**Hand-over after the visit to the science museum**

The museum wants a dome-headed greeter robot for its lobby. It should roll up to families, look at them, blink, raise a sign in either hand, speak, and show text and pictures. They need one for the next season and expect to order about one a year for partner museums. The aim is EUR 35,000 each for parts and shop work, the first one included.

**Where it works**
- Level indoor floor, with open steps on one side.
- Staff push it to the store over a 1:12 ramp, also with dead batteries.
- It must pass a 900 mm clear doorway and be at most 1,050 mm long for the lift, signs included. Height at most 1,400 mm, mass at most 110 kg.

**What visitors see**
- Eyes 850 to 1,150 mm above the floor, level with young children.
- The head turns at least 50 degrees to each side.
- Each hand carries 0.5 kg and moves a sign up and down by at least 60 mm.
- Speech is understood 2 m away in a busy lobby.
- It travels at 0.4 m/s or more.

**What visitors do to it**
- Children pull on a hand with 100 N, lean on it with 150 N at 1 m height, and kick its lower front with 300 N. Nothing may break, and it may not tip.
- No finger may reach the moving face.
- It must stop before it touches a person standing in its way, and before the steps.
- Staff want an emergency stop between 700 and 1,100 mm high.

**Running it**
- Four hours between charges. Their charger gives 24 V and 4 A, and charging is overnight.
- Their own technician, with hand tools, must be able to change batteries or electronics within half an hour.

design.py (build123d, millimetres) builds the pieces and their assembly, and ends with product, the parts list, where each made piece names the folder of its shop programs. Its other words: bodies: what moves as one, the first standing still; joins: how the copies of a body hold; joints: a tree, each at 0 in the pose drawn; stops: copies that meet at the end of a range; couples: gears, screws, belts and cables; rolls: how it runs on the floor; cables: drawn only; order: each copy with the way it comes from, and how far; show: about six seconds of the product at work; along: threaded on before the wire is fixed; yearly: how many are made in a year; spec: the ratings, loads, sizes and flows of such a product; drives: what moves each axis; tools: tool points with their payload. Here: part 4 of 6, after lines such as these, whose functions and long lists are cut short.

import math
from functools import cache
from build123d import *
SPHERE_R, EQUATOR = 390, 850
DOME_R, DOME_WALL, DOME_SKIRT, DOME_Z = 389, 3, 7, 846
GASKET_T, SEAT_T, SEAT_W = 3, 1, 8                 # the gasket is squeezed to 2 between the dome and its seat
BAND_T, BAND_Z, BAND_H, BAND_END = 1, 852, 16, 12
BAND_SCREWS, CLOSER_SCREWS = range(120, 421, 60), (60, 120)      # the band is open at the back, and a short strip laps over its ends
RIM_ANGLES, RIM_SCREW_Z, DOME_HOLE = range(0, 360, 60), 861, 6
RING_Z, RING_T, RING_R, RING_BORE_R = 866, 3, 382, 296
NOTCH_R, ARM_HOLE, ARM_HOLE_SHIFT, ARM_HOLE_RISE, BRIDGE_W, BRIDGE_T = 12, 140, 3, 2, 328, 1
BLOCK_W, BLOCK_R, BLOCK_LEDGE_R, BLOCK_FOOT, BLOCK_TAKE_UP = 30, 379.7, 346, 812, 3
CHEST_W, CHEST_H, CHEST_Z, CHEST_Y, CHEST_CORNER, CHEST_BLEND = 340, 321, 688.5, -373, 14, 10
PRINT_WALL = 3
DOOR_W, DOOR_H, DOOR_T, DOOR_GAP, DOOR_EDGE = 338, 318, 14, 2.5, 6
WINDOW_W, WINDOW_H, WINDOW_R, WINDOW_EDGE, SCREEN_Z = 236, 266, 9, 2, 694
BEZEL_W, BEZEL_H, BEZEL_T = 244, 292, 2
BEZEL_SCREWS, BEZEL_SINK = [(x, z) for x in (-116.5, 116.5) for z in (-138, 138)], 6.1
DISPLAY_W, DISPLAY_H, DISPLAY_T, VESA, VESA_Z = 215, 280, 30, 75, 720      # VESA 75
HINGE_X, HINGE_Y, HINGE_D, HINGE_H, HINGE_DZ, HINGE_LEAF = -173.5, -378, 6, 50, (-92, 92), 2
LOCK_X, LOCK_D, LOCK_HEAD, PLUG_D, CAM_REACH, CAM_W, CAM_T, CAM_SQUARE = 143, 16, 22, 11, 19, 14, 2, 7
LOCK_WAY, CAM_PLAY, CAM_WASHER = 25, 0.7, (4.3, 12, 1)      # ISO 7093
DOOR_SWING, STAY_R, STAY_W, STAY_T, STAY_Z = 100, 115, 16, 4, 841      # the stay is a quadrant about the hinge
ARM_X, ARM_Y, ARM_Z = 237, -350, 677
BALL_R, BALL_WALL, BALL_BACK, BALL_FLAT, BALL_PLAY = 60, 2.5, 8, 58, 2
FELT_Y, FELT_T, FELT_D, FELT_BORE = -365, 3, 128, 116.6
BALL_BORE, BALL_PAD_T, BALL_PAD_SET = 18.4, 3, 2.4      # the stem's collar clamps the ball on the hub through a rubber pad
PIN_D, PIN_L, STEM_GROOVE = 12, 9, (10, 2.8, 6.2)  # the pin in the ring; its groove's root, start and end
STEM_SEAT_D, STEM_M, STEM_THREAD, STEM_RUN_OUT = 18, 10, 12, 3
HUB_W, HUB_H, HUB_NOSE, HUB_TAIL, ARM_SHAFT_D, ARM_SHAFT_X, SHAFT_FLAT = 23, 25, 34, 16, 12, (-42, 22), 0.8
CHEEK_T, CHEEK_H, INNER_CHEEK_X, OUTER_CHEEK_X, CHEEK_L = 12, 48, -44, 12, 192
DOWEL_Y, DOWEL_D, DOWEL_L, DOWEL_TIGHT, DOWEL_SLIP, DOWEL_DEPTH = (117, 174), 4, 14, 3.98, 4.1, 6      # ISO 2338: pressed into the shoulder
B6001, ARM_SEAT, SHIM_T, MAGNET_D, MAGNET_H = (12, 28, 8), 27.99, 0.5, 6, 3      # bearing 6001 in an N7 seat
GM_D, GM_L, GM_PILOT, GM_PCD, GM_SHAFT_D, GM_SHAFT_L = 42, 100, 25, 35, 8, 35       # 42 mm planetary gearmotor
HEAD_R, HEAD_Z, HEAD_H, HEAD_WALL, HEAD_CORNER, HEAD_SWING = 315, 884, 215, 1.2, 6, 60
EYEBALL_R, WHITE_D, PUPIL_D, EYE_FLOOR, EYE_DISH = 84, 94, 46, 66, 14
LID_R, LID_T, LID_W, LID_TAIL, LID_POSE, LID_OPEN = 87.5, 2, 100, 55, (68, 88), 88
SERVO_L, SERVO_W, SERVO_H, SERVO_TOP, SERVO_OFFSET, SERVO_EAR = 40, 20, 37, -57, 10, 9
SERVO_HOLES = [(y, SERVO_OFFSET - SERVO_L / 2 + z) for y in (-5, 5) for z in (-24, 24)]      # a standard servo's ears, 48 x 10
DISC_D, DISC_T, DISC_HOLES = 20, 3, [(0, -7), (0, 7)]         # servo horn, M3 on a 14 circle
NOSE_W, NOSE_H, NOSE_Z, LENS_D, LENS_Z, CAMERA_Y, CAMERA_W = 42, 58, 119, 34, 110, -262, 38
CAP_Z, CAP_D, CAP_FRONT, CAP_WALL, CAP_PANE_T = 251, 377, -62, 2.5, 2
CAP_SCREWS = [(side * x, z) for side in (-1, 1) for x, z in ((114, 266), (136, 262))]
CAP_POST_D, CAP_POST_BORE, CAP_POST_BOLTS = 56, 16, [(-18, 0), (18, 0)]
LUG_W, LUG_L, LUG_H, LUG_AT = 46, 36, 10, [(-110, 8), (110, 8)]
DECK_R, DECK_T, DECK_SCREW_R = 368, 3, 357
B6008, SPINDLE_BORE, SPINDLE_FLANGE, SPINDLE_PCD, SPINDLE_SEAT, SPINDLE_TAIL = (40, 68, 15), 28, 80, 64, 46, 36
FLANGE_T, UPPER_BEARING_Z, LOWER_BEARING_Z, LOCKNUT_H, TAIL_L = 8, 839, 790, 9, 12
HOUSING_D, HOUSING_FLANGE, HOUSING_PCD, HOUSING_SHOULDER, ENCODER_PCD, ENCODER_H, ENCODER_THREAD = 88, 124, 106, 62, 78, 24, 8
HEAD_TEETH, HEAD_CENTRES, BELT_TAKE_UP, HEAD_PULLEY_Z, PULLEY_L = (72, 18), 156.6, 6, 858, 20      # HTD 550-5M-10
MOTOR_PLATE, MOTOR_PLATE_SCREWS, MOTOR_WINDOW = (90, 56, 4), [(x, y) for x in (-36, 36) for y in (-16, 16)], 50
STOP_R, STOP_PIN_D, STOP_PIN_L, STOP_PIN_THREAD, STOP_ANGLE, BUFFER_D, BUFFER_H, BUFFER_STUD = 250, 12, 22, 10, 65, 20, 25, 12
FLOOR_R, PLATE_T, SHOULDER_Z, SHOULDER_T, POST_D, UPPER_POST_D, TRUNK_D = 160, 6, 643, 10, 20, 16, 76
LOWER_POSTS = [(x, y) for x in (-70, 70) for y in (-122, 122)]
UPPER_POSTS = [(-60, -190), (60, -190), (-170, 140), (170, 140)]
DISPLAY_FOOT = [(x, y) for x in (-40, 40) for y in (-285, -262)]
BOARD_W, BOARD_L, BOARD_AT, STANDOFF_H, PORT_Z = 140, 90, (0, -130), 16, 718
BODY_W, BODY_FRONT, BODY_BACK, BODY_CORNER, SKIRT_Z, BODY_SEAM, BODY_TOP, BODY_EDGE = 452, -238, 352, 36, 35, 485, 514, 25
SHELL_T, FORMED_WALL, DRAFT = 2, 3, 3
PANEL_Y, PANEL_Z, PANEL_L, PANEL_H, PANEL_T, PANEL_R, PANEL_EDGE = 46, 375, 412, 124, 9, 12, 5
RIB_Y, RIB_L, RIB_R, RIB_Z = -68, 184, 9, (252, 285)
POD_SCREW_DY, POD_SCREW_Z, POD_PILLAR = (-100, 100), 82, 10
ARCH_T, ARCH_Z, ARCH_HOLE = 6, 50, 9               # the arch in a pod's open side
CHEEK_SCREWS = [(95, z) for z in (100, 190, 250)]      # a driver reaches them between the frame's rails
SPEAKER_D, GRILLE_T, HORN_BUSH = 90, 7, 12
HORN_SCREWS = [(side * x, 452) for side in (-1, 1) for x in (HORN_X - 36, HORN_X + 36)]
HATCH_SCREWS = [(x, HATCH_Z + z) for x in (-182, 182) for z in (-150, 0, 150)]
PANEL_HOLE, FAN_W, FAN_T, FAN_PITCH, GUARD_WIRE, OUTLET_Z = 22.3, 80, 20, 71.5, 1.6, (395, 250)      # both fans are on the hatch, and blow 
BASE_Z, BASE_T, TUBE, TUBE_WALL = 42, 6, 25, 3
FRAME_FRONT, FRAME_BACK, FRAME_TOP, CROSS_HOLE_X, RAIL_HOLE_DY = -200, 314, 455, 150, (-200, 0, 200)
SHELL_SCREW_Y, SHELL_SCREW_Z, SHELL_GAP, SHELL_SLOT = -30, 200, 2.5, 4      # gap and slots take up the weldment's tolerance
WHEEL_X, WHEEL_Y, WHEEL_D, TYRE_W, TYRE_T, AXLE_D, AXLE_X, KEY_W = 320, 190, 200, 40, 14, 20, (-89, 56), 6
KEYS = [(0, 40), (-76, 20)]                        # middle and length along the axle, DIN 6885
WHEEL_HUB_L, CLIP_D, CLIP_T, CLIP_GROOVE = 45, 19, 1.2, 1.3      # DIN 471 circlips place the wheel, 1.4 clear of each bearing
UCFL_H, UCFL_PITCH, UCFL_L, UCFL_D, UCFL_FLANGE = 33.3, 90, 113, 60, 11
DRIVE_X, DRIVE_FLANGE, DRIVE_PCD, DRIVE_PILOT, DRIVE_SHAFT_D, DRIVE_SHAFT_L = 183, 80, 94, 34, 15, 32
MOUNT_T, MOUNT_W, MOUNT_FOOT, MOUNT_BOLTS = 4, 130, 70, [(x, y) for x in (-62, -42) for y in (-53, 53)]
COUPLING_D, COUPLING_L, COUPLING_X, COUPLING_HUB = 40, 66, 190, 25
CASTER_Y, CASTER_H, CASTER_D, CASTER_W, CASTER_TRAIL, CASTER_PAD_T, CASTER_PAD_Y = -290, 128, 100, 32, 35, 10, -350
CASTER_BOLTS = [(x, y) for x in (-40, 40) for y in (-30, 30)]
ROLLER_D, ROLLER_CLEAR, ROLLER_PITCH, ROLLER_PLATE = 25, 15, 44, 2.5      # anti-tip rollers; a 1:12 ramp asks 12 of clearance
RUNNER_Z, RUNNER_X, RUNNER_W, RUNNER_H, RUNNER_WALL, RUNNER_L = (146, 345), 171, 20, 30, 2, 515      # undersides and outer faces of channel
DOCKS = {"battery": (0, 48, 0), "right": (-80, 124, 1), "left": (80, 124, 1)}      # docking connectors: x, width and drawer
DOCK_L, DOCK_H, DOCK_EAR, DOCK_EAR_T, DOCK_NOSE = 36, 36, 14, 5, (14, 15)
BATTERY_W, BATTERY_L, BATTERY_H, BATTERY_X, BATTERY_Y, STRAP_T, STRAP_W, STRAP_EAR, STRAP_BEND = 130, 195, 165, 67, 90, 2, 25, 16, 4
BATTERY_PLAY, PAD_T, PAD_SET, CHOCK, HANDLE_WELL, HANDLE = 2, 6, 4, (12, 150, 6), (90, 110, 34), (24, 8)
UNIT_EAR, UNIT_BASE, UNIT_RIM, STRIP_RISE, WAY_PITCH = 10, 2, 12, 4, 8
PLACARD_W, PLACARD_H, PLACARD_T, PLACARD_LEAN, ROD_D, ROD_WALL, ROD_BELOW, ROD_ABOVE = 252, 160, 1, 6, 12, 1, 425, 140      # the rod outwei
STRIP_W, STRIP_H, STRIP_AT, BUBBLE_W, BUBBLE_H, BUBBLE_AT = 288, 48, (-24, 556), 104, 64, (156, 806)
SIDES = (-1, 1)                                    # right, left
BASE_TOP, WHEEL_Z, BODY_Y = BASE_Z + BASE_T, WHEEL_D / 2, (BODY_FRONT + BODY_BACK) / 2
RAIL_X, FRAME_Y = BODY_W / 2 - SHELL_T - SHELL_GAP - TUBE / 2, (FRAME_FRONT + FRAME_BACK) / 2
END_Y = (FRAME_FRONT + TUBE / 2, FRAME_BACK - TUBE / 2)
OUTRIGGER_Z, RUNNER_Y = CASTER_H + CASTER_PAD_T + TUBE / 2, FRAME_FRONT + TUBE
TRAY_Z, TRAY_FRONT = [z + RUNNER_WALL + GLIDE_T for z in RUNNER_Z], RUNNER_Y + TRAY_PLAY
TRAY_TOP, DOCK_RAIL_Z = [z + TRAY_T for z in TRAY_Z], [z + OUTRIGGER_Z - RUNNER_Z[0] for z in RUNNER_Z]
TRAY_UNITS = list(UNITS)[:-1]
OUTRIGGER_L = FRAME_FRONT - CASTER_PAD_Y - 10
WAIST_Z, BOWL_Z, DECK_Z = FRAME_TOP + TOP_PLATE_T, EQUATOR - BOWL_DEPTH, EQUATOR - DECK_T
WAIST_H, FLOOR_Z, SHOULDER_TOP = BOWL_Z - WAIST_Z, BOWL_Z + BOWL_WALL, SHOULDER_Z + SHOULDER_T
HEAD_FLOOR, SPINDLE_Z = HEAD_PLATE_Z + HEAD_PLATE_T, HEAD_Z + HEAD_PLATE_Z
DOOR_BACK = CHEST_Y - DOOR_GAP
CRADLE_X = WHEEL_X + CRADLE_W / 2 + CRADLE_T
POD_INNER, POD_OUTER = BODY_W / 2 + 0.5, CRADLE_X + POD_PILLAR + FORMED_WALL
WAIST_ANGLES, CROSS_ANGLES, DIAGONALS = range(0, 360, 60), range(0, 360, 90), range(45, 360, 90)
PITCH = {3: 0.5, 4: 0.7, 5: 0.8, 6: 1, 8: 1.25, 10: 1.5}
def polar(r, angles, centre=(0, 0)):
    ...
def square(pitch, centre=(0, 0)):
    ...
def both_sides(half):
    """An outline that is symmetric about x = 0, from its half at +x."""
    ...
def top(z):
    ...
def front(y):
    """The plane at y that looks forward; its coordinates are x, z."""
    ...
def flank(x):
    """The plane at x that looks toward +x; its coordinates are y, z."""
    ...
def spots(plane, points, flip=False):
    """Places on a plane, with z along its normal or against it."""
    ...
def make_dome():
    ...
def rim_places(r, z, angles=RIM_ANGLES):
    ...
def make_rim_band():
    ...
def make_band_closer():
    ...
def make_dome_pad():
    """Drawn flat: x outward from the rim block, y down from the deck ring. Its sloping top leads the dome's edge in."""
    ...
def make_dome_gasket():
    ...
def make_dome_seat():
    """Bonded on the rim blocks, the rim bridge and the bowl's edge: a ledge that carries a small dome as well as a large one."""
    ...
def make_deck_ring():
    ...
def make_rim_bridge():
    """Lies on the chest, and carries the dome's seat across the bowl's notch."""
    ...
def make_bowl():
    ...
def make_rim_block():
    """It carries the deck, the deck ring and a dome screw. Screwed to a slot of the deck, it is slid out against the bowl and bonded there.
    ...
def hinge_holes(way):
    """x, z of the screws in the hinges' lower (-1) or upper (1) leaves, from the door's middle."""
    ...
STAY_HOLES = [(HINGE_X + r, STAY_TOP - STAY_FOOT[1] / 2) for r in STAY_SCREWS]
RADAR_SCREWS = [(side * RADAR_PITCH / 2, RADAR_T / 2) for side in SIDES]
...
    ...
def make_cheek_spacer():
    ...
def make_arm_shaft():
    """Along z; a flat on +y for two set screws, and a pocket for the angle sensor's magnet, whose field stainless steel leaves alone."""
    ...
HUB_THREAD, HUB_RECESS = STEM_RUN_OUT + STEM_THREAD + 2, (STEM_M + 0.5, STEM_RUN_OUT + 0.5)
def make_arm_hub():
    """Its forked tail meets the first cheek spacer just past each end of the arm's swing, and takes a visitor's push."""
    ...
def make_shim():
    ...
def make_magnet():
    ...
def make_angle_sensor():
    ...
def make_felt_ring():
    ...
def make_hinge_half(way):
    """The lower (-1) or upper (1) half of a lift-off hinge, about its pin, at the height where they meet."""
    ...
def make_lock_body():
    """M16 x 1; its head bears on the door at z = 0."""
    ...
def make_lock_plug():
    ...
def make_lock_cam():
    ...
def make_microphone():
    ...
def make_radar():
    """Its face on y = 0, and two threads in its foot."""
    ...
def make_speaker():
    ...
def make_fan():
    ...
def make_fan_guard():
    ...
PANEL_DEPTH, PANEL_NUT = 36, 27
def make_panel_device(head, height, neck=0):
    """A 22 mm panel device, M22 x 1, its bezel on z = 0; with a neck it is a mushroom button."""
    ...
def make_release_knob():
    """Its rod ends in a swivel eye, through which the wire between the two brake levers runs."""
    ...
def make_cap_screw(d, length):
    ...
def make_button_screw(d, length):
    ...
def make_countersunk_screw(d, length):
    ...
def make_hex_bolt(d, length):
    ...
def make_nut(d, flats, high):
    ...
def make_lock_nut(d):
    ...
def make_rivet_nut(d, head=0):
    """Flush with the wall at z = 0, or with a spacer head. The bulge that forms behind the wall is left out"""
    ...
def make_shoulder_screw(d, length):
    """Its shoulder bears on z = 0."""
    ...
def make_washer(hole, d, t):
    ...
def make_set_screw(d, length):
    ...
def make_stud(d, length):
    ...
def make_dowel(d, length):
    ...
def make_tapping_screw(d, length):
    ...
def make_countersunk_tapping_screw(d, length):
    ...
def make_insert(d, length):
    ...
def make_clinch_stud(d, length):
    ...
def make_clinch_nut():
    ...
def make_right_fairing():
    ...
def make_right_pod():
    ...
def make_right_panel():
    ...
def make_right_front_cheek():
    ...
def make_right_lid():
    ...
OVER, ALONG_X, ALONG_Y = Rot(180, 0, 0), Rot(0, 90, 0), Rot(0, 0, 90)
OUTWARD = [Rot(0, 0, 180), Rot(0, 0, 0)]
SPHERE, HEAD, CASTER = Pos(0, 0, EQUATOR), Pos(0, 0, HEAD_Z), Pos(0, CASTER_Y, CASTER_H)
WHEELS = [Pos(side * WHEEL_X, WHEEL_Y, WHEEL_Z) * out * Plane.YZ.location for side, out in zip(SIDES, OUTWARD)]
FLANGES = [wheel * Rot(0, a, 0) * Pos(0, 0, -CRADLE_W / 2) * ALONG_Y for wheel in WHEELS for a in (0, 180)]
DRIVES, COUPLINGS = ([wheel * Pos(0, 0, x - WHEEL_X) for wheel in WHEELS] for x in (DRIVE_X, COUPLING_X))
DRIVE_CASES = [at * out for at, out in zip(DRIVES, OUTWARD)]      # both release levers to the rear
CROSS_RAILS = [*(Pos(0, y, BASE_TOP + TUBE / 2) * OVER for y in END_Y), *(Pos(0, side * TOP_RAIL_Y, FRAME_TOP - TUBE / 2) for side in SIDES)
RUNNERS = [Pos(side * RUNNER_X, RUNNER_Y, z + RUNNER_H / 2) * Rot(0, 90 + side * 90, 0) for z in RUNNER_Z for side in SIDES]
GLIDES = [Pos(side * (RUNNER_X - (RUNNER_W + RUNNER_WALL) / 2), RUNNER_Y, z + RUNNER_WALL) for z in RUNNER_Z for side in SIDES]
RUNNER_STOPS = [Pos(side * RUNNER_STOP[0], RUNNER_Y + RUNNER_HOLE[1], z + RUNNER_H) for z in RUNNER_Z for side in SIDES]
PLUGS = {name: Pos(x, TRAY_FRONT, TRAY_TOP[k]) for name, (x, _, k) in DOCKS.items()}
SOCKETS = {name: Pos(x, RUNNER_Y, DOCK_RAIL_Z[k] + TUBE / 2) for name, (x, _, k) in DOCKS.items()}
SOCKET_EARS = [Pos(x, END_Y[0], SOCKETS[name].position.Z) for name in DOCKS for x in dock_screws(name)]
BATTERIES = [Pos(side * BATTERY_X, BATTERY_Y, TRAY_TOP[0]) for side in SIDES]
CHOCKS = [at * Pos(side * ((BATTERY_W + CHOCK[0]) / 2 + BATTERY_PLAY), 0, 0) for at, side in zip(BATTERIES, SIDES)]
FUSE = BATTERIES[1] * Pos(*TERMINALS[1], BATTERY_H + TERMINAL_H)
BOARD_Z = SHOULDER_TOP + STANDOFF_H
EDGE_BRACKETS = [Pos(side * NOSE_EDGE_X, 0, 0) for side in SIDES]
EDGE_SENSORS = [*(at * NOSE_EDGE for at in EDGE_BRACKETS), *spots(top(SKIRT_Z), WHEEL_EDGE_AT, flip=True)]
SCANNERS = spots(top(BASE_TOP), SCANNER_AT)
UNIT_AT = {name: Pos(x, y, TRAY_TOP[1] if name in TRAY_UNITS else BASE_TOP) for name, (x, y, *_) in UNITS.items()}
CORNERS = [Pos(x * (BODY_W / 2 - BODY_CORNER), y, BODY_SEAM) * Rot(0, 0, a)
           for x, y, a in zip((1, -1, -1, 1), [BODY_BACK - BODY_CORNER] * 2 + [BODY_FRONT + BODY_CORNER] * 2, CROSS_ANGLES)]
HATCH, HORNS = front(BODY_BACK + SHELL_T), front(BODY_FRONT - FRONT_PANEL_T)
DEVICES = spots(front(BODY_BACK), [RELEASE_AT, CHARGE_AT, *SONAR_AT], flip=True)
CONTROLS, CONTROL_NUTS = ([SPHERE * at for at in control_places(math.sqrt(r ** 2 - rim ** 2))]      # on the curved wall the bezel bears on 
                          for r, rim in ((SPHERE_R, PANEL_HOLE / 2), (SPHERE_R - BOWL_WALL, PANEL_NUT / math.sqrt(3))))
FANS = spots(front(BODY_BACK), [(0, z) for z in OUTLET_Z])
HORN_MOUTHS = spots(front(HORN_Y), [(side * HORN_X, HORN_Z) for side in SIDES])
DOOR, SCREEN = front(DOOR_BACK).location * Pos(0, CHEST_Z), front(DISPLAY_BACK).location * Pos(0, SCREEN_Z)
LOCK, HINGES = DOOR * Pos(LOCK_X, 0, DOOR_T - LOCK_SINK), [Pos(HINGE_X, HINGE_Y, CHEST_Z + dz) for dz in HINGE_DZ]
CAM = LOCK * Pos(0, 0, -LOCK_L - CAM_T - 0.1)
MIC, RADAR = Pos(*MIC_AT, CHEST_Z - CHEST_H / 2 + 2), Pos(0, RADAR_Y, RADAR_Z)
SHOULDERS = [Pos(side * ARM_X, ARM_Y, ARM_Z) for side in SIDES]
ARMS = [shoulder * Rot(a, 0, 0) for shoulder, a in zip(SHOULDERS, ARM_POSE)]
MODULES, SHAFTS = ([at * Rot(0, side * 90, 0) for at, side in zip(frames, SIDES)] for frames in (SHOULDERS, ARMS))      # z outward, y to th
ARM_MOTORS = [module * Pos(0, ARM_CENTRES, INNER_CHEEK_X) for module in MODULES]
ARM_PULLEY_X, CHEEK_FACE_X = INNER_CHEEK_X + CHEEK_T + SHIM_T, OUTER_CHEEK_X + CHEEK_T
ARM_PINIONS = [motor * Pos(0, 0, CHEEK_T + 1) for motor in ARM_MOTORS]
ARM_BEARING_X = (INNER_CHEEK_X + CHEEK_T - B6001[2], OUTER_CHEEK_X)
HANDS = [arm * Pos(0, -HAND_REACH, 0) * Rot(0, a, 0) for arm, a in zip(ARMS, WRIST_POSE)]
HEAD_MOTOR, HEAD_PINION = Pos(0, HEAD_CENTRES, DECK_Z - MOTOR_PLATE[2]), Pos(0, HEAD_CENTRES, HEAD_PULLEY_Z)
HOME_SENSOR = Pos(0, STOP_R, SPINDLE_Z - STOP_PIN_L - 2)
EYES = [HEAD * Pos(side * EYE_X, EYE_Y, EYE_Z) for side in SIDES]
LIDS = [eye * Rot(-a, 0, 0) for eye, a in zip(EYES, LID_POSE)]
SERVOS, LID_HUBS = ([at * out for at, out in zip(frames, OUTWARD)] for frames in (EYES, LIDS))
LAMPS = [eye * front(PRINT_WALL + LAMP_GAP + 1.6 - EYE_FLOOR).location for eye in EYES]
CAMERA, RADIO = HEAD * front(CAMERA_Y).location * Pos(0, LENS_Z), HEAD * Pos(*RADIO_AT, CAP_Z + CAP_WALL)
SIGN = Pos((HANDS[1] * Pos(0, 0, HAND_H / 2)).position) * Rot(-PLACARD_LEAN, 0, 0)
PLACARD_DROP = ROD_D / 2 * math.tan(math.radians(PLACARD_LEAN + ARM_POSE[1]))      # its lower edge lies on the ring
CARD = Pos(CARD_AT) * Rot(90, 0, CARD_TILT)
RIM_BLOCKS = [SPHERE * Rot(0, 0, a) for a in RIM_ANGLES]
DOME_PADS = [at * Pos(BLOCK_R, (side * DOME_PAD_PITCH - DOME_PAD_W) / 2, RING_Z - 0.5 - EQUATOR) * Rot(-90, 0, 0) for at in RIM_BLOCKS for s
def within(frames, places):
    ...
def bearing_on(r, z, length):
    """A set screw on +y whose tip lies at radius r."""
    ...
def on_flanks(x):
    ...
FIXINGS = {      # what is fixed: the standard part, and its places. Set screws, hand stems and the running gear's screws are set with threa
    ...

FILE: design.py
    "flange collars": ("Set screw M5x5", within(FLANGES, spots(flank(AXLE_D / 2 + 5), [(0, UCFL_H - 4)]))),
    "couplings": ("Set screw M5x8", within(COUPLINGS, [flank(r + 8).location * Pos(0, z) for r, z in COUPLING_SCREWS])),
    "drive motors": ("Cap screw M6x12", within(DRIVES, spots(top(MOUNT_T), polar(DRIVE_PCD / 2, DIAGONALS)))),
    "drive mounts": ("Cap screw M6x10", spots(top(BASE_TOP + MOUNT_T), MOUNT_SCREWS)),
    "caster": ("Hex bolt M8x12", within([CASTER], spots(top(-3), CASTER_BOLTS, flip=True))),
    "rollers": ("Cap screw M5x8", spots(top(BASE_Z - ROLLER_PLATE), ROLLER_SCREWS, flip=True)),
    "units": ("Cap screw M3x5", spots(top(TRAY_TOP[1] + UNIT_BASE), unit_screws(*TRAY_UNITS))),
    "sockets": ("Button screw M6x16", within(SOCKET_EARS, [Pos(0, 0, DOCK_EAR_T)])),
    "battery plug": ("Cap screw M4x8", spots(top(TRAY_TOP[0] + DOCK_EAR_T), [(x, PLUG_Y) for x in dock_screws("battery")])),
    "dock plugs": ("Cap screw M4x8", spots(top(TRAY_TOP[1] + DOCK_EAR_T), [(x, PLUG_Y) for x in dock_screws("right", "left")])),
    "drawers": ("Cap screw M5x20", [at for z in TRAY_TOP for at in spots(top(z), DRAWER_SCREWS)]),
    "drawer stops": ("Cap screw M4x8", RUNNER_STOPS),
    "drawer stop nuts": ("Nut M4", within(RUNNER_STOPS, [Pos(0, 0, -RUNNER_WALL) * ALONG_Y * OVER])),
    "top plate": ("Button screw M6x20", spots(top(WAIST_Z), TOP_SCREWS)),
    "waist below": ("Cap screw M8x20", spots(top(FRAME_TOP), WAIST_BOLTS, flip=True)),
    "waist above": ("Cap screw M8x20", spots(top(FLOOR_Z + PLATE_T), WAIST_BOLTS)),
    "shell": ("Cap screw M5x20", on_flanks(BODY_W / 2)),
    "skirt": ("Button screw M3x10", skirt_screws()),
    "front cheeks": ("Tapping screw 3_5x13", spots(front(BODY_FRONT + SHELL_T), both_sides(CHEEK_SCREWS), flip=True)),
    "horns": ("Tapping screw 3_5x13", spots(front(BODY_FRONT + SHELL_T), HORN_SCREWS, flip=True)),
    "fan studs": ("Clinch stud M4x30", within(FANS, spots(top(-SHELL_T), square(FAN_PITCH)))),
    "fans": ("Nut M4", within(FANS, spots(top(FAN_T + GUARD_WIRE), square(FAN_PITCH)))),
    "hatch nuts": ("Clinch nut M4", spots(front(BODY_BACK - SHELL_T), HATCH_SCREWS)),
    "hatch": ("Button screw M4x8", spots(HATCH, HATCH_SCREWS, flip=True)),
    "devices": ("Panel nut M22", within(DEVICES, [Pos(0, 0, -SHELL_T) * OVER])),
    "controls": ("Panel nut M22", within(CONTROL_NUTS, [OVER])),
    "pod pillars": ("Pillar M5x10", [at for side in SIDES for at in spots(flank(side * CRADLE_X), pod_screws(), flip=side < 0)]),
    "pods": ("Button screw M5x8", [at for side in SIDES for at in spots(flank(side * POD_OUTER), pod_screws(), flip=side < 0)]),
    "radar": ("Button screw M3x10", within([RADAR], spots(top(-PRINT_WALL), RADAR_SCREWS, flip=True))),
    "lower posts": ("Countersunk screw M6x20", spots(top(FLOOR_Z), LOWER_POSTS, flip=True)),
    "shoulder plate": ("Cap screw M6x25", spots(top(SHOULDER_TOP), LOWER_POSTS)),
    "upper posts": ("Cap screw M6x25", spots(top(SHOULDER_Z), UPPER_POSTS, flip=True)),
    "board pillars": ("Pillar M3x16", spots(top(SHOULDER_TOP), BOARD_SCREWS)),
    "board": ("Button screw M3x6", spots(top(BOARD_Z + 1.6), BOARD_SCREWS)),
    "display": ("Button screw M4x8", spots(front(DISPLAY_BACK + BRACKET_T), square(VESA, (0, VESA_Z)), flip=True)),
    "display guides": ("Shoulder screw M6x6", spots(top(SHOULDER_TOP), DISPLAY_FOOT)),
    "bezel": ("Countersunk tapping screw 3x12", spots(front(CHEST_Y - BEZEL_T), [(x, SCREEN_Z + z) for x, z in BEZEL_SCREWS])),
    "chest hinges": ("Countersunk tapping screw 3x12", spots(front(CHEST_Y - HINGE_LEAF), [(x, CHEST_Z + z) for x, z in hinge_holes(-1)])),
    "door hinges": ("Countersunk tapping screw 3x12", within([DOOR], spots(top(-HINGE_LEAF), hinge_holes(1), flip=True))),
    "lock": ("Panel nut M16", [DOOR * Pos(LOCK_X, 0) * OVER]),
    "cam washer": ("Large washer M4", [CAM * OVER]),
    "cam": ("Button screw M4x8", [CAM * OVER * Pos(0, 0, CAM_WASHER[2])]),
    "door stay": ("Tapping screw 3_5x13", spots(front(DOOR_BACK + STAY_T), STAY_HOLES, flip=True)),
    "arm motors": ("Cap screw M4x16", within(ARM_MOTORS, spots(top(CHEEK_T - MOTOR_SINK), ARM_MOTOR_SCREWS))),
    "arm pinions": ("Set screw M4x8", within(ARM_PINIONS, bearing_on(GM_SHAFT_D / 2 - MOTOR_FLAT, PULLEY_SCREW_Z, 8))),
    "arm pulleys": ("Set screw M4x6", within(SHAFTS, bearing_on(ARM_SHAFT_D / 2 - SHAFT_FLAT, ARM_PULLEY_X + PULLEY_SCREW_Z, 6))),
    "arm hubs": ("Set screw M5x8", within(SHAFTS, bearing_on(ARM_SHAFT_D / 2 - SHAFT_FLAT, 0, 8))),
    "outer cheeks": ("Cap screw M5x65", within(MODULES, spots(top(CHEEK_FACE_X), SPACER_HOLES))),
    "angle sensors": ("Button screw M3x10", within(MODULES, spots(top(CHEEK_FACE_X + 3), SENSOR_SCREWS))),
    "arm dowels": ("Dowel 4x14", spots(top(SHOULDER_Z), ARM_DOWELS)),
    "arm drives": ("Cap screw M5x60", spots(top(SHOULDER_TOP + CHEEK_H), ARM_BOLTS)),
    "hands": ("Set screw M3x6", within(HANDS, [Rot(0, a, 0) * Pos(0, HAND_SCREW_Y, STEM_GROOVE[0] / 2 + 6) for a in (0, 180)])),
    "deck inserts": ("Insert M5", spots(top(DECK_Z), DECK_SCREWS)),
    "dome inserts": ("Insert M4", rim_places(BLOCK_R, RIM_SCREW_Z)),
    "deck rim": ("Button screw M5x10", spots(top(EQUATOR), DECK_SCREWS)),
    "deck posts": ("Button screw M6x16", spots(top(EQUATOR), UPPER_POSTS)),
    "spindle housing": ("Button screw M5x12", spots(top(EQUATOR), HOUSING_SCREWS)),
    "encoder": ("Cap screw M3x30", spots(top(LOWER_BEARING_Z - ENCODER_H), ENCODER_SCREWS, flip=True)),
    "head motor": ("Button screw M4x10", within([HEAD_MOTOR], spots(top(MOTOR_PLATE[2]), GM_SCREWS))),
    "head motor plate": ("Button screw M4x8", within([HEAD_MOTOR], spots(top(MOTOR_PLATE[2] + DECK_T), MOTOR_PLATE_SCREWS))),
    "buffers": ("Lock nut M6", spots(top(DECK_Z), BUFFERS, flip=True)),
    "home sensor": ("Sensor nut M12", spots(top(DECK_Z), [(0, STOP_R)], flip=True)),
    "head pinion": ("Set screw M4x6", within([HEAD_PINION], bearing_on(GM_SHAFT_D / 2 - MOTOR_FLAT, PULLEY_SCREW_Z, 6))),
    "head pulley": ("Cap screw M5x20", spots(top(HEAD_PULLEY_Z + 6), polar(SPINDLE_PCD / 2, CROSS_ANGLES), flip=True)),
    "head plate": ("Button screw M5x10", within([HEAD], spots(top(HEAD_FLOOR), HEAD_PLATE_SCREWS))),
    "stop pin": ("Button screw M5x10", within([HEAD], spots(top(HEAD_FLOOR), [(0, STOP_R)]))),
    "head posts": ("Button screw M5x12", spots(top(SPINDLE_Z), LUG_AT, flip=True)),
    "face": ("Tapping screw 3_5x13", spots(top(SPINDLE_Z), EYE_SCREWS + NOSE_FEET + MOUTH_FEET, flip=True)),
    "lamps": ("Tapping screw 2_9x9_5", within(LAMPS, spots(top(0), LAMP_HOLES, flip=True))),
    "servos": ("Tapping screw 2_9x9_5", within(SERVOS, spots(flank(SERVO_TOP - SERVO_EAR), SERVO_HOLES))),
    "lids": ("Button screw M3x6", within(LID_HUBS, spots(flank(PRINT_WALL - LID_W / 2), DISC_HOLES))),
    "camera": ("Cap screw M4x8", within([HEAD], spots(top(LENS_Z - CAMERA_W / 2 - 4), [(0, CAMERA_Y + 28)], flip=True))),
    "head studs": ("Stud M5x20", within([HEAD], spots(top(HEAD_H + 6), LUG_AT))),
    "lug inserts": ("Insert M5", within([HEAD], spots(top(HEAD_H), LUG_AT, flip=True))),
    "cap inserts": ("Insert M5", within([HEAD], spots(top(CAP_Z), CAP_POST_BOLTS, flip=True))),
    "cap": ("Cap screw M5x45", within([HEAD], spots(top(HEAD_H - HEAD_WALL), CAP_POST_BOLTS, flip=True))),
    "cap pane": ("Tapping screw 2_9x9_5", within([HEAD], spots(front(CAP_FRONT), CAP_SCREWS))),
    "dome": ("Button screw M4x16", [*rim_places(DOME_R + BAND_T, RIM_SCREW_Z, BAND_SCREWS[1:-1]), *rim_places(DOME_R + 2 * BAND_T, RIM_SCREW_Z, CLOSER_SCREWS)]),
}


def places(piece):
    return [at for name, group in FIXINGS.values() if name == piece for at in group]


if __name__ == "__main__":
    assembly = Compound(children=[
        Pos(0, 0, BASE_Z) * make_base_plate(),  # Base plate-1
        *[Pos(side * RAIL_X, FRAME_Y, BASE_TOP + TUBE / 2) * ALONG_Y * OVER * make_lower_rail() for side in SIDES],  # Lower rail
        *[Pos(side * RAIL_X, FRAME_Y, FRAME_TOP - TUBE / 2) * ALONG_Y * make_upper_rail() for side in SIDES],  # Upper rail
        *[at * make_cross_rail() for at in CROSS_RAILS],  # Cross rail
        Pos(0, END_Y[0], OUTRIGGER_Z) * make_caster_rail(),  # Caster rail-1
        Pos(0, END_Y[0], DOCK_RAIL_Z[1]) * make_dock_rail(),  # Dock rail-1
        Pos(0, END_Y[1], RUNNER_Z[0] - TUBE / 2) * make_battery_rail(),  # Battery rail-1
        *[Pos(side * STUB_X, END_Y[1], RUNNER_Z[1] - TUBE / 2) * out * make_runner_stub() for side, out in zip(SIDES, OUTWARD)],  # Runner stub
        *[at * make_runner() for at in RUNNERS],  # Runner
        *[at * make_glide_tape() for at in GLIDES],  # Glide tape
        *[Pos(side * RAIL_X, y, FRAME_POST_Z) * ALONG_Y * Rot(0, -90, 0) * make_frame_post() for side in SIDES for y in END_Y],  # Frame post
        Pos(0, FRAME_FRONT - OUTRIGGER_L / 2, OUTRIGGER_Z) * ALONG_Y * make_outrigger(),  # Outrigger-1
        Pos(0, 0, CASTER_H) * make_caster_pad(),  # Caster pad-1
        *[at * make_edge_bracket() for at in EDGE_BRACKETS],  # Edge bracket
        *[Pos(side * WHEEL_X, WHEEL_Y, BASE_TOP) * make_wheel_cradle() for side in SIDES],  # Wheel cradle
        *[Pos(side * DRIVE_X, WHEEL_Y, BASE_TOP) * out * make_drive_mount() for side, out in zip(SIDES, OUTWARD)],  # Drive mount
        *[at * make_axle() for at in WHEELS],  # Axle
        *[at * Pos(0, 0, KEYS[0][0]) * make_key(KEYS[0][1]) for at in WHEELS],  # Wheel key
        *[at * Pos(0, 0, KEYS[1][0]) * make_key(KEYS[1][1]) for at in WHEELS],  # Coupling key
        *[at * make_wheel_centre() for at in WHEELS],  # Wheel centre
        *[at * make_tyre() for at in WHEELS],  # Tyre
        *[at * Pos(0, 0, side * (WHEEL_HUB_L + CLIP_GROOVE) / 2) * make_circlip() for at in WHEELS for side in SIDES],  # Circlip
        *[at * make_flange_housing() for at in FLANGES],  # Flange bearing housing
        *[at * make_flange_insert() for at in FLANGES],  # Flange bearing inner ring
        *[at * make_coupling() for at in COUPLINGS],  # Coupling
        *[at * make_drive_motor() for at in DRIVE_CASES],  # Drive motor
        *[at * make_drive_shaft() for at in DRIVES],  # Drive motor shaft
        CASTER * make_caster_plate(),  # Caster plate-1
        CASTER * make_caster_fork(),  # Caster fork-1
        Pos(0, CASTER_Y + CASTER_TRAIL, CASTER_D / 2) * ALONG_X * make_caster_wheel(),  # Caster wheel-1
        *[at * make_roller_fork() for at in spots(top(BASE_Z), ROLLER_AT)],  # Roller fork
        *[at * ALONG_X * make_roller() for at in spots(top(ROLLER_Z), ROLLER_AT)],  # Roller
        *[at * make_barrel_sensor() for at in EDGE_SENSORS],  # Edge sensor
        *[at * make_scanner() for at in SCANNERS],  # Laser scanner
        UNIT_AT["Sensor distributor"] * make_unit("Sensor distributor"),  # Sensor distributor-1
        Pos(0, 0, TRAY_Z[0]) * make_battery_tray(),  # Battery tray-1
        *[at * make_battery_chock() for at in CHOCKS],  # Battery chock
        *[at * make_battery() for at in BATTERIES],  # Battery
        *[at * make_battery_strap() for at in BATTERIES],  # Battery strap
        *[at * Pos(0, 0, BATTERY_H + PAD_SET - PAD_T) * make_strap_pad() for at in BATTERIES],  # Strap pad
        FUSE * make_battery_fuse(),  # Battery fuse-1
        PLUGS["battery"] * make_dock_plug(DOCKS["battery"][1]),  # Battery plug-1
        SOCKETS["battery"] * make_dock_socket(DOCKS["battery"][1]),  # Battery socket-1
        *[PLUGS[name] * make_dock_plug(DOCKS[name][1]) for name in ("right", "left")],  # Dock plug
        *[SOCKETS[name] * make_dock_socket(DOCKS[name][1]) for name in ("right", "left")],  # Dock socket
        Pos(0, 0, TRAY_Z[1]) * make_electronics_tray(),  # Electronics tray-1
        UNIT_AT["Computer"] * make_unit("Computer", 14),  # Computer-1
        UNIT_AT["Converter 12 V"] * make_unit("Converter 12 V", 5),  # Converter 12 V-1
        UNIT_AT["Amplifier"] * make_unit("Amplifier"),  # Amplifier-1
        UNIT_AT["Safety relay"] * make_unit("Safety relay", strips=SIDES),  # Safety relay-1
        UNIT_AT["Shunt regulator"] * make_unit("Shunt regulator", 3),  # Shunt regulator-1
        *[UNIT_AT[name] * make_unit("First contactor") for name in ("First contactor", "Second contactor")],  # Contactor
        UNIT_AT["Battery guard"] * make_unit("Battery guard"),  # Battery guard-1
        UNIT_AT["Fuse block"] * make_unit("Fuse block"),  # Fuse block-1
        *[UNIT_AT[name] * make_unit("Left driver", 6) for name in ("Right driver", "Left driver")],  # Wheel driver
        Pos(0, 0, FRAME_TOP) * make_top_plate(),  # Top plate-1
        Pos(0, 0, WAIST_Z) * make_waist_spacer(),  # Waist spacer-1

        Pos(0, 0, 0) * make_body_shell(),  # Body shell-1
        Pos(0, 0, BODY_SEAM) * make_body_top(),  # Body top-1
        *[at * make_corner_key() for at in CORNERS],  # Corner key
        Pos(0, 0, 0) * make_right_pod(),  # Right pod-1
        Pos(0, 0, 0) * make_left_pod(),  # Left pod-1
        *[flank(x).location * make_pod_arch() for x in (-POD_INNER - ARCH_T, POD_INNER)],  # Pod arch
        flank(-BODY_W / 2).location * Pos(PANEL_Y, PANEL_Z) * Rot(0, 180, 0) * make_right_panel(),  # Right side panel-1
        flank(BODY_W / 2).location * Pos(PANEL_Y, PANEL_Z) * make_left_panel(),  # Left side panel-1
        *[at * make_side_rib() for side in SIDES for at in spots(flank(side * BODY_W / 2), [(RIB_Y, z) for z in RIB_Z], flip=side < 0)],  # Side rib
        Pos(0, 0, 0) * make_tongue(),  # Tongue-1
        Pos(0, 0, 0) * make_right_front_cheek(),  # Right front cheek-1
        Pos(0, 0, 0) * make_left_front_cheek(),  # Left front cheek-1
        front(BODY_FRONT).location * make_front_panel(),  # Front panel-1
        HORNS.location * make_horn_housing(),  # Speaker housing-1
        *[at * Pos(0, 0, -GRILLE_T - 3) * make_speaker() for at in HORN_MOUTHS],  # Speaker
        *[at * Pos(0, 0, -GRILLE_T) * make_horn_grille() for at in HORN_MOUTHS],  # Speaker grille
        *[at * make_horn_ring() for at in HORN_MOUTHS],  # Speaker ring
        *[at * make_fan() for at in FANS],  # Fan
        *[at * Pos(0, 0, FAN_T) * make_fan_guard() for at in FANS],  # Fan guard
        HATCH.location * make_hatch(),  # Hatch-1
        CONTROLS[0] * make_panel_device(40, 26, 12),  # Stop button-1
        CONTROLS[1] * make_panel_device(20, 6),  # Reset button-1
        CONTROLS[2] * make_panel_device(14, 9),  # Key switch-1
        DEVICES[0] * make_release_knob(),  # Brake release knob-1
        DEVICES[1] * make_panel_device(12, 3),  # Charge socket-1
        *[at * make_panel_device(16, 2) for at in DEVICES[2:]],  # Ultrasonic sensor
        SPHERE * make_bowl(),  # Bowl-1
        *[at * make_rim_block() for at in RIM_BLOCKS],  # Rim block
        SPHERE * make_chest(),  # Chest-1
        Pos(0, 0, EQUATOR - BRIDGE_T) * make_rim_bridge(),  # Rim bridge-1
        SPHERE * make_right_fairing(),  # Right fairing-1
        SPHERE * make_left_fairing(),  # Left fairing-1
        *[at * front(FELT_Y + FELT_T - ARM_Y).location * make_felt_ring() for at in SHOULDERS],  # Felt ring
        MIC * make_microphone(),  # Microphone-1
        RADAR * make_radar(),  # Radar sensor-1
        Pos(0, 0, FLOOR_Z) * make_floor_plate(),  # Floor plate-1
        *[at * make_lower_post() for at in spots(top(FLOOR_Z + PLATE_T), LOWER_POSTS)],  # Lower post
        Pos(0, 0, SHOULDER_Z) * make_shoulder_plate(),  # Shoulder plate-1
        *[at * make_upper_post() for at in spots(top(SHOULDER_TOP), UPPER_POSTS)],  # Upper post
        Pos(*BOARD_AT, BOARD_Z) * make_motion_board(),  # Motion board-1
        Pos(0, 0, SHOULDER_TOP) * make_display_bracket(),  # Display bracket-1
        SCREEN * make_display(),  # Display-1
        SCREEN * Pos(0, 0, DISPLAY_T - 2) * make_display_glass(),  # Display glass-1
        front(CHEST_Y - BEZEL_T).location * Pos(0, SCREEN_Z) * OVER * make_bezel(),  # Screen bezel-1
        front(CHEST_Y).location * Pos(0, SCREEN_Z) * OVER * make_screen_gasket(),  # Screen gasket-1
        DOOR * make_door(),  # Door-1
        Pos(HINGE_X, HINGE_Y, STAY_Z) * make_door_stay(),  # Door stay-1
        *[at * make_hinge_half(-1) for at in HINGES],  # Hinge pin leaf
        *[at * make_hinge_half(1) for at in HINGES],  # Hinge socket leaf
        LOCK * make_lock_body(),  # Lock body-1
        LOCK * make_lock_plug(),  # Lock plug-1
        CAM * make_lock_cam(),  # Lock cam-1
        *[at * Pos(0, 0, INNER_CHEEK_X) * make_inner_cheek() for at in MODULES],  # Inner arm cheek
        *[at * Pos(0, 0, CHEEK_FACE_X) * Rot(0, 180, 0) * make_outer_cheek() for at in MODULES],  # Outer arm cheek
        *[at * make_cheek_spacer() for at in within(MODULES, spots(top(INNER_CHEEK_X + CHEEK_T), SPACER_HOLES))],  # Cheek spacer
        *[at * Pos(0, 0, x) * make_bearing_ring(B6001, True) for at in MODULES for x in ARM_BEARING_X],  # Arm bearing outer ring
        *[at * Pos(0, 0, x) * make_bearing_ring(B6001, False) for at in SHAFTS for x in ARM_BEARING_X],  # Arm bearing inner ring
        *[at * Rot(0, 0, 45) * make_gearmotor() for at in ARM_MOTORS],  # Arm motor
        *[at * make_gearmotor_shaft() for at in ARM_MOTORS],  # Arm motor shaft
        *[at * make_clutch_pulley() for at in ARM_PINIONS],  # Clutch pulley
        *[at * Pos(0, 0, ARM_PULLEY_X + 1.25) * make_arm_belt() for at in MODULES],  # Arm belt
        *[at * Pos(0, 0, CHEEK_FACE_X) * make_angle_sensor() for at in MODULES],  # Angle sensor
        *[at * make_arm_shaft() for at in SHAFTS],  # Arm shaft
        *[at * Pos(0, 0, ARM_SHAFT_X[1] - MAGNET_H) * make_magnet() for at in SHAFTS],  # Sensor magnet
        *[at * Pos(0, 0, x) * make_shim() for at in SHAFTS for x in (ARM_PULLEY_X - SHIM_T, HUB_W / 2)],  # Shim
        *[at * Pos(0, 0, ARM_PULLEY_X) * make_arm_pulley() for at in SHAFTS],  # Arm pulley
        *[at * make_arm_hub() for at in SHAFTS],  # Arm hub
        *[at * make_arm_ball() for at in ARMS],  # Arm ball
        *[at * front(-HUB_NOSE - BALL_PAD_SET + BALL_PAD_T).location * make_ball_pad() for at in ARMS],  # Ball pad
        *[at * front(-BALL_FLAT).location * make_hand_stem() for at in ARMS],  # Hand stem
        *[at * make_hand_ring() for at in HANDS],  # Hand ring
        Pos(0, 0, DECK_Z) * make_deck(),  # Deck-1
        Pos(0, 0, DECK_Z) * make_spindle_housing(),  # Spindle housing-1
        *[Pos(0, 0, z) * make_bearing_ring(B6008, True) for z in (UPPER_BEARING_Z, LOWER_BEARING_Z)],  # Head bearing outer ring
        *[Pos(0, 0, z) * make_bearing_ring(B6008, False) for z in (UPPER_BEARING_Z, LOWER_BEARING_Z)],  # Head bearing inner ring
        Pos(0, 0, SPINDLE_Z) * make_spindle(),  # Spindle-1
        Pos(0, 0, UPPER_BEARING_Z - BEARING_GAP) * make_bearing_spacer(),  # Bearing spacer-1
        Pos(0, 0, LOWER_BEARING_Z) * make_locknut(),  # Locknut-1
        Pos(0, 0, LOWER_BEARING_Z) * make_encoder_case(),  # Head encoder-1
        Pos(0, 0, SPINDLE_Z + SPINDLE_END) * make_encoder_ring(),  # Head encoder ring-1
        Pos(0, 0, HEAD_PULLEY_Z) * make_head_pulley(),  # Head pulley-1
        HEAD_MOTOR * make_head_motor_plate(),  # Head motor plate-1
        HEAD_MOTOR * make_gearmotor(),  # Head motor-1
        HEAD_MOTOR * make_gearmotor_shaft(),  # Head motor shaft-1
        HEAD_PINION * make_head_pinion(),  # Head pinion-1
        Pos(0, 0, HEAD_PULLEY_Z + 1.25) * make_head_belt(),  # Head belt-1
        *[at * make_buffer() for at in spots(top(EQUATOR), BUFFERS)],  # Head stop buffer
        HOME_SENSOR * make_barrel_sensor(),  # Home sensor-1
        Pos(0, 0, RING_Z) * make_deck_ring(),  # Deck ring-1
        Pos(0, 0, SPINDLE_Z) * make_head_plate(),  # Head plate-1
        Pos(0, STOP_R, SPINDLE_Z - STOP_PIN_L) * make_stop_pin(),  # Stop pin-1
        *[HEAD * at * make_head_post() for at in spots(top(HEAD_FLOOR), LUG_AT)],  # Head post
        EYES[0] * make_right_socket(),  # Right eye socket-1
        EYES[1] * make_left_socket(),  # Left eye socket-1
        *[at * front(-EYE_FLOOR).location * make_eye_white() for at in EYES],  # Eye white
        *[at * front(-EYE_FLOOR).location * make_pupil() for at in EYES],  # Pupil
        *[at * make_lamp_board() for at in LAMPS],  # Lamp board
        *[at * make_servo() for at in SERVOS],  # Lid servo
        *[at * flank(SERVO_TOP).location * make_servo_output() for at in LID_HUBS],  # Lid servo output
        LIDS[0] * make_right_lid(),  # Right eyelid-1
        LIDS[1] * make_left_lid(),  # Left eyelid-1
        HEAD * make_nose_bezel(),  # Nose hood-1
        CAMERA * make_camera(),  # Camera-1
        HEAD * make_mouth_strip(),  # Mouth strip-1
        HEAD * make_head_shell(),  # Head shell-1
        HEAD * Pos(0, 0, HEAD_H) * make_grommet(),  # Grommet-1
        *[HEAD * at * make_head_lug() for at in spots(top(HEAD_H), LUG_AT)],  # Head lug
        HEAD * Pos(0, 0, HEAD_H) * make_cap_post(),  # Cap post-1
        HEAD * make_cap(),  # Cap-1
        HEAD * front(CAP_FRONT + CAP_PANE_T).location * make_cap_pane(),  # Cap pane-1
        RADIO * make_radio(),  # Radio receiver-1
        SPHERE * make_dome_seat(),  # Dome seat-1
        Pos(0, 0, DOME_Z + DOME_SKIRT - GASKET_T) * make_dome_gasket(),  # Dome gasket-1
        *[at * make_dome_pad() for at in DOME_PADS],  # Dome pad
        Pos(0, 0, DOME_Z) * make_dome(),  # Dome-1
        Pos(0, 0, BAND_Z) * make_rim_band(),  # Rim band-1
        Pos(0, 0, BAND_Z) * make_band_closer(),  # Band closer-1
        SIGN * front(-ROD_D / 2).location * Pos(0, PLACARD_H / 2 - PLACARD_DROP) * make_placard(),  # Placard-1
        SIGN * Pos(0, 0, -ROD_BELOW) * make_placard_rod(),  # Placard rod-1
        CARD * make_name_card(),  # Name card-1
        front(DOOR_BACK - DOOR_T).location * Pos(*STRIP_AT) * make_name_strip(),  # Name strip-1
        front(DOOR_BACK - DOOR_T).location * Pos(*BUBBLE_AT) * make_speech_card(),  # Speech card-1
        *[at * make_button_screw(3, 6) for at in places("Button screw M3x6")],  # Button screw M3x6
        *[at * make_button_screw(3, 10) for at in places("Button screw M3x10")],  # Button screw M3x10
        *[at * make_button_screw(4, 8) for at in places("Button screw M4x8")],  # Button screw M4x8
        *[at * make_button_screw(4, 10) for at in places("Button screw M4x10")],  # Button screw M4x10
        *[at * make_button_screw(4, 16) for at in places("Button screw M4x16")],  # Button screw M4x16
        *[at * make_button_screw(5, 8) for at in places("Button screw M5x8")],  # Button screw M5x8
        *[at * make_button_screw(5, 10) for at in places("Button screw M5x10")],  # Button screw M5x10
        *[at * make_button_screw(5, 12) for at in places("Button screw M5x12")],  # Button screw M5x12
        *[at * make_button_screw(6, 16) for at in places("Button screw M6x16")],  # Button screw M6x16
        *[at * make_button_screw(6, 20) for at in places("Button screw M6x20")],  # Button screw M6x20
        *[at * make_cap_screw(3, 5) for at in places("Cap screw M3x5")],  # Cap screw M3x5
        *[at * make_cap_screw(3, 30) for at in places("Cap screw M3x30")],  # Cap screw M3x30
        *[at * make_cap_screw(4, 8) for at in places("Cap screw M4x8")],  # Cap screw M4x8
        *[at * make_cap_screw(4, 16) for at in places("Cap screw M4x16")],  # Cap screw M4x16
        *[at * make_cap_screw(5, 8) for at in places("Cap screw M5x8")],  # Cap screw M5x8
        *[at * make_cap_screw(5, 20) for at in places("Cap screw M5x20")],  # Cap screw M5x20
        *[at * make_cap_screw(5, 45) for at in places("Cap screw M5x45")],  # Cap screw M5x45
        *[at * make_cap_screw(5, 60) for at in places("Cap screw M5x60")],  # Cap screw M5x60
        *[at * make_cap_screw(5, 65) for at in places("Cap screw M5x65")],  # Cap screw M5x65
        *[at * make_cap_screw(6, 10) for at in places("Cap screw M6x10")],  # Cap screw M6x10
        *[at * make_cap_screw(6, 12) for at in places("Cap screw M6x12")],  # Cap screw M6x12
        *[at * make_cap_screw(6, 25) for at in places("Cap screw M6x25")],  # Cap screw M6x25
        *[at * make_cap_screw(8, 20) for at in places("Cap screw M8x20")],  # Cap screw M8x20
        *[at * make_clinch_nut() for at in places("Clinch nut M4")],  # Clinch nut M4
        *[at * make_clinch_stud(4, 30) for at in places("Clinch stud M4x30")],  # Clinch stud M4x30
        *[at * make_clinch_stud(6, 16) for at in places("Clinch stud M6x16")],  # Clinch stud M6x16
        *[at * make_countersunk_screw(6, 20) for at in places("Countersunk screw M6x20")],  # Countersunk screw M6x20
        *[at * make_countersunk_tapping_screw(3, 12) for at in places("Countersunk tapping screw 3x12")],  # Countersunk tapping screw 3x12
        *[at * make_dowel(DOWEL_D, DOWEL_L) for at in places("Dowel 4x14")],  # Dowel 4x14
        *[at * make_hex_bolt(8, 12) for at in places("Hex bolt M8x12")],  # Hex bolt M8x12
        *[at * make_hex_bolt(10, 30) for at in places("Hex bolt M10x30")],  # Hex bolt M10x30
        *[at * make_insert(4, 6) for at in places("Insert M4")],  # Insert M4
        *[at * make_insert(5, 6) for at in places("Insert M5")],  # Insert M5
        *[at * make_washer(*CAM_WASHER) for at in places("Large washer M4")],  # Large washer M4
        *[at * make_lock_nut(6) for at in places("Lock nut M6")],  # Lock nut M6
        *[at * make_lock_nut(10) for at in places("Lock nut M10")],  # Lock nut M10
        *[at * make_nut(4, 7, 3.2) for at in places("Nut M4")],  # Nut M4
        *[at * make_nut(LOCK_D, 19, 3) for at in places("Panel nut M16")],  # Panel nut M16
        *[at * make_nut(22, PANEL_NUT, 5) for at in places("Panel nut M22")],  # Panel nut M22
        *[at * make_pillar(3, 5.5, STANDOFF_H) for at in places("Pillar M3x16")],  # Pillar M3x16
        *[at * make_pillar(5, 8, POD_PILLAR) for at in places("Pillar M5x10")],  # Pillar M5x10
        *[at * make_rivet_nut(5, SHELL_GAP) for at in places("Rivet nut M5")],  # Rivet nut M5
        *[at * make_rivet_nut(6) for at in places("Rivet nut M6")],  # Rivet nut M6
        *[at * make_nut(12, 17, 4) for at in places("Sensor nut M12")],  # Sensor nut M12
        *[at * make_set_screw(3, 6) for at in places("Set screw M3x6")],  # Set screw M3x6
        *[at * make_set_screw(4, 6) for at in places("Set screw M4x6")],  # Set screw M4x6
        *[at * make_set_screw(4, 8) for at in places("Set screw M4x8")],  # Set screw M4x8
        *[at * make_set_screw(5, 5) for at in places("Set screw M5x5")],  # Set screw M5x5
        *[at * make_set_screw(5, 8) for at in places("Set screw M5x8")],  # Set screw M5x8
        *[at * make_shoulder_screw(6, 6) for at in places("Shoulder screw M6x6")],  # Shoulder screw M6x6
        *[at * make_stud(5, 20) for at in places("Stud M5x20")],  # Stud M5x20
        *[at * make_tapping_screw(2.9, 9.5) for at in places("Tapping screw 2_9x9_5")],  # Tapping screw 2_9x9_5
        *[at * make_tapping_screw(3.5, 13) for at in places("Tapping screw 3_5x13")],  # Tapping screw 3_5x13
    ])


# ======================================================================= names of copies
RIGHT, LEFT = 0, 1
HAND_NAMES = ("right", "left")


def copies(piece, count):
    return [f"{piece}-{k + 1}" for k in range(count)]


def share(k, *pieces, each=1):
    """The copies of these pieces that belong to side k."""
    return [f"{piece}-{k * each + n + 1}" for piece in pieces for n in range(each)]


def only(*pieces):
    return share(0, *pieces)


def sided(k, piece):
    return f"{HAND_NAMES[k].title()} {piece}-1"


def fixing(what, k=0, of=1):
    """Copy name and place of the fasteners that fix something, or of the k-th share of them."""
    piece, group = FIXINGS[what]
    before = sum(len(others) for name, others in list(FIXINGS.values())[:list(FIXINGS).index(what)] if name == piece)
    each = len(group) // of
    return {f"{piece}-{before + n + 1}": group[n] for n in range(k * each, (k + 1) * each)}


def fixings(*whats, k=0, of=1):
    return [name for what in whats for name in fixing(what, k, of)]


def xyz(v):
    return [round(c, 3) + 0.0 for c in Vector(v)]


def point(frame, *local):
    return xyz((frame * Pos(*local)).position)


def way(frame, *local):
    return xyz((frame * Pos(*local)).position - frame.position)


# ======================================================================= pieces
SILVER, ORANGE, BLUE, PINK, BLACK = "#b4b3b0 paint", "#e8960f paint", "#18254a paint", "#e8707c paint", "#151515 paint"
SHEET, BAR, SPUN, SECTION = "aluminium 5052-H32", "aluminium 6061-T6", "aluminium 1050-H14", "aluminium 6063-T6"


def made(names, material, finish, **more):
    return {name: {"folder": name.lower().replace(" ", "_"), "material": material, "finish": finish, **more} for name in names.split(", ")}


def bought(name, material, finish, grams, threads=(), **more):
    return {"bought": name, "material": material, "finish": finish, "grams": grams, **({"threads": list(threads)} if threads else {}), **more}


def thread(places, d, length, male=False, pitch=None):
    return [{"male": male, "d": d, "pitch": pitch or PITCH[d], "from": point(at, 0, 0, 0), "to": point(at, 0, 0, -length)} for at in places]


def pulley_thread(hub, shaft):
    return thread(spots(front(hub / 2), [(0, PULLEY_SCREW_Z)], flip=True), 4, (hub - shaft) / 2)


ORIGIN = [Pos(0, 0, 0)]
GM_THREADS, PANEL_THREAD = thread(spots(top(0), GM_SCREWS), 4, 10), thread(ORIGIN, 22, 14, True, 1)
BARREL_THREAD = thread([Pos(0, 0, -1)], 12, 44, True, 1)
DRIVE_MOTOR = "brushless gear motor 24 V 60 W 3000 rpm 50:1, 80 mm flange, with encoder and spring-applied 24 V brake with hand release"
ARM_MOTOR, HEAD_GEARMOTOR = (f"DC gear motor 42 mm, 24 V 10 W 3000 rpm {ratio}:1, with encoder" for ratio in (100, 50))
WHEEL, FLANGE_UNIT = "wheel 200 x 40, polyurethane on aluminium, bore 20 with keyway", "flange ball bearing unit UCFL204, sealed"
SWIVEL_CASTER, FIXED_CASTER, HINGE = "swivel caster 100 mm, 105 x 85 plate, sealed races", "fixed caster 25 mm", "lift-off hinge 50 mm, stainless"
SERVO, ENCODER = "hobby servo 40 x 20 x 37, 5 V 0.5 N m, with disc horn", "absolute magnetic hollow-shaft encoder, bore 36, 5 V, PWM output"
DISPLAY, CAM_LOCK, BEARING_6008 = "LCD monitor 12.1 inch 4:3, 12 V 12 W, VESA 75", "cam lock M16 x 17, quarter turn", "ball bearing 6008-2RS, 40 x 68 x 15"
STANDARDS = {"Cap screw": "ISO4762", "Button screw": "ISO7380", "Countersunk screw": "ISO10642", "Hex bolt": "ISO4017", "Set screw": "ISO4026", "Nut": "ISO4032", "Lock nut": "ISO7040",
             "Stud": "ROD", "Tapping screw": "TAPPING", "Countersunk tapping screw": "WOOD", "Clinch nut": "CLINCH", "Clinch stud": "STUD", "Insert": "INSERT", "Dowel": "ISO2338"}


def standard(piece):
    kind, size = piece.rsplit(" ", 1)
    return {"bought": f"{STANDARDS[kind]} {size.replace('_', '.')}" + "x6" * (kind == "Insert")}


PIECES = {
    **made("Lower rail, Upper rail, Cross rail, Caster rail, Dock rail, Battery rail, Runner stub, Runner, Frame post, Outrigger, Placard rod", SECTION, "aluminium"),
    **made("Base plate, Caster pad, Edge bracket, Drive mount, Wheel cradle, Battery tray, Battery strap, Electronics tray", SHEET, "aluminium"),
    **made("Top plate, Floor plate, Shoulder plate, Display bracket, Head motor plate, Rim bridge", SHEET, "aluminium"),
    **made("Deck, Head plate", SHEET, BLACK),
    **made("Body shell, Hatch, Rim band, Band closer, Dome seat", SHEET, SILVER),
    **made("Bowl", SPUN, SILVER),
    **made("Head shell", SPUN, SILVER, inside=BLACK),
    **made("Waist spacer, Lower post, Upper post, Head post, Cap post, Spindle housing, Spindle, Bearing spacer, Inner arm cheek, Outer arm cheek, Cheek spacer, Hand ring", BAR, "aluminium"),
    **made("Arm hub", BAR, "aluminium", threads=thread(spots(front(-HUB_NOSE), [(0, 0)]), STEM_M, HUB_THREAD)),
    **made("Speaker ring", BAR, "#8d8d8a paint"),
    **made("Axle, Stop pin", "steel C45", "blackened steel"),
    **made("Arm shaft", "stainless steel 303", "stainless steel"),
    **made("Hand stem", "stainless steel 303", "stainless steel", threads=thread([Pos(0, 0, STEM_THREAD - STEM_SHANK)], STEM_M, STEM_THREAD, True)),
    **made("Body top", "ABS", SILVER),
    **made("Right pod, Left pod, Front panel", "ABS", BLUE),
    **made("Right side panel, Left side panel, Door, Deck ring", "ABS", ORANGE),
    **made("Screen bezel, Pod arch, Battery chock", "ABS", "black plastic"),
    **made("Lock cam", "stainless steel 304", "stainless steel"),
    **made("Chest, Right fairing, Left fairing, Side rib, Speaker housing, Cap, Head lug", "PA12", SILVER),
    **made("Right front cheek, Left front cheek, Arm ball", "PA12", ORANGE),
    **made("Tongue", "PA12", BLUE),
    **made("Right eye socket, Left eye socket", "PA12", PINK),
    **made("Right eyelid, Left eyelid", "PA12", PINK, inside=BLACK),
    **made("Nose hood, Mouth strip, Rim block", "PA12", BLACK),
    **made("Door stay, Corner key", "PA12", "grey plastic"),
    **made("Dome", "acrylic", "clear"),
    **made("Eye white", "acrylic", "#f1e6e4 plastic"),
    **made("Pupil", "acrylic", "#3a2620 plastic"),
    **made("Cap pane", "acrylic", "#123f36 plastic"),
    **made("Dome gasket, Dome pad", "foam", "#8a8a88 plastic"),
    **made("Speaker grille, Screen gasket, Strap pad", "foam", "#141210 plastic"),
    **made("Ball pad", "rubber", "black rubber"),
    **made("Felt ring", "felt", "#303030 plastic"),
    **made("Motion board, Lamp board", "FR4", "green plastic"),
    **made("Placard", "PET", "#2f8a3c plastic"),
    **made("Name card, Name strip, Speech card", "PET", "white plastic"),
    "Drive motor": bought(DRIVE_MOTOR, "aluminium", BLACK, 2500, thread(spots(top(0), polar(DRIVE_PCD / 2, DIAGONALS)), 6, 12)),
    "Drive motor shaft": bought(DRIVE_MOTOR, "steel", "steel", 75),
    "Wheel centre": bought(WHEEL, "aluminium", "aluminium", 800),
    "Tyre": bought(WHEEL, "polyurethane", "#c9772a plastic", 380),
    "Wheel key": bought("parallel key DIN 6885 A 6 x 6 x 40", "steel", "steel", 11),
    "Circlip": bought("circlip DIN 471, 20 x 1.2", "spring steel", "blackened steel", 1.3, flexible=True),
    "Coupling key": bought("parallel key DIN 6885 A 6 x 6 x 20", "steel", "steel", 5),
    "Flange bearing housing": bought(FLANGE_UNIT, "cast iron", "#2c4a78 paint", 390),
    "Flange bearing inner ring": bought(FLANGE_UNIT, "steel", "steel", 90, thread(spots(flank(15), [(0, UCFL_H - 4)]), 5, 5)),
    "Coupling": bought("Oldham coupling 40 x 66, bores 15 and 20 with keyways, 17 N m, for 2 mm of offset", "aluminium", "aluminium", 180,
                       [t for r, z in COUPLING_SCREWS for t in thread(spots(flank(COUPLING_D / 2), [(0, z)]), 5, COUPLING_D / 2 - r)]),

    "Caster plate": bought(SWIVEL_CASTER, "steel", "zinc steel", 330),
    "Caster fork": bought(SWIVEL_CASTER, "steel", "zinc steel", 280),
    "Caster wheel": bought(SWIVEL_CASTER, "polyurethane", "#555555 plastic", 230),
    "Roller fork": bought(FIXED_CASTER, "steel", "zinc steel", 32),
    "Roller": bought(FIXED_CASTER, "PA6", "white plastic", 8),
    "Edge sensor": bought("photoelectric sensor M12 x 1 with background suppression, 24 V, set from 20 to 150 mm", "brass", "chrome", 30, BARREL_THREAD),
    "Laser scanner": bought("2D laser scanner 24 V 3 W, 270 degrees, 5 m, with outputs for a warning field and a stop field", "PC", "black plastic", 140),
    "Sensor distributor": bought("sensor distributor 24 V with eight ports and a 1 A fuse", "PA6", "black plastic", 150),
    "Home sensor": bought("inductive sensor M12 x 1, NPN, 10 to 36 V, 4 mm", "brass", "chrome", 30, BARREL_THREAD),
    "Battery": bought("sealed lead-acid battery 12 V 33 Ah, 195 x 130 x 165, with carrying handle, M6 terminals under covers", "ABS", "#2a2a2c plastic", 10200,
                      thread(spots(top(BATTERY_H + TERMINAL_H), TERMINALS), 6, TERMINAL_H)),
    "Battery fuse": bought("terminal fuse 30 A 58 V in its holder, M6", "copper", "red plastic", 30, thread(ORIGIN, 6, TERMINAL_H - 1, True)),
    "Battery plug": bought("floating blind-mate plug, two poles 50 A, touch-proof", "PA6", "grey plastic", 55),
    "Battery socket": bought("blind-mate socket, two poles 50 A", "PA6", "grey plastic", 45),
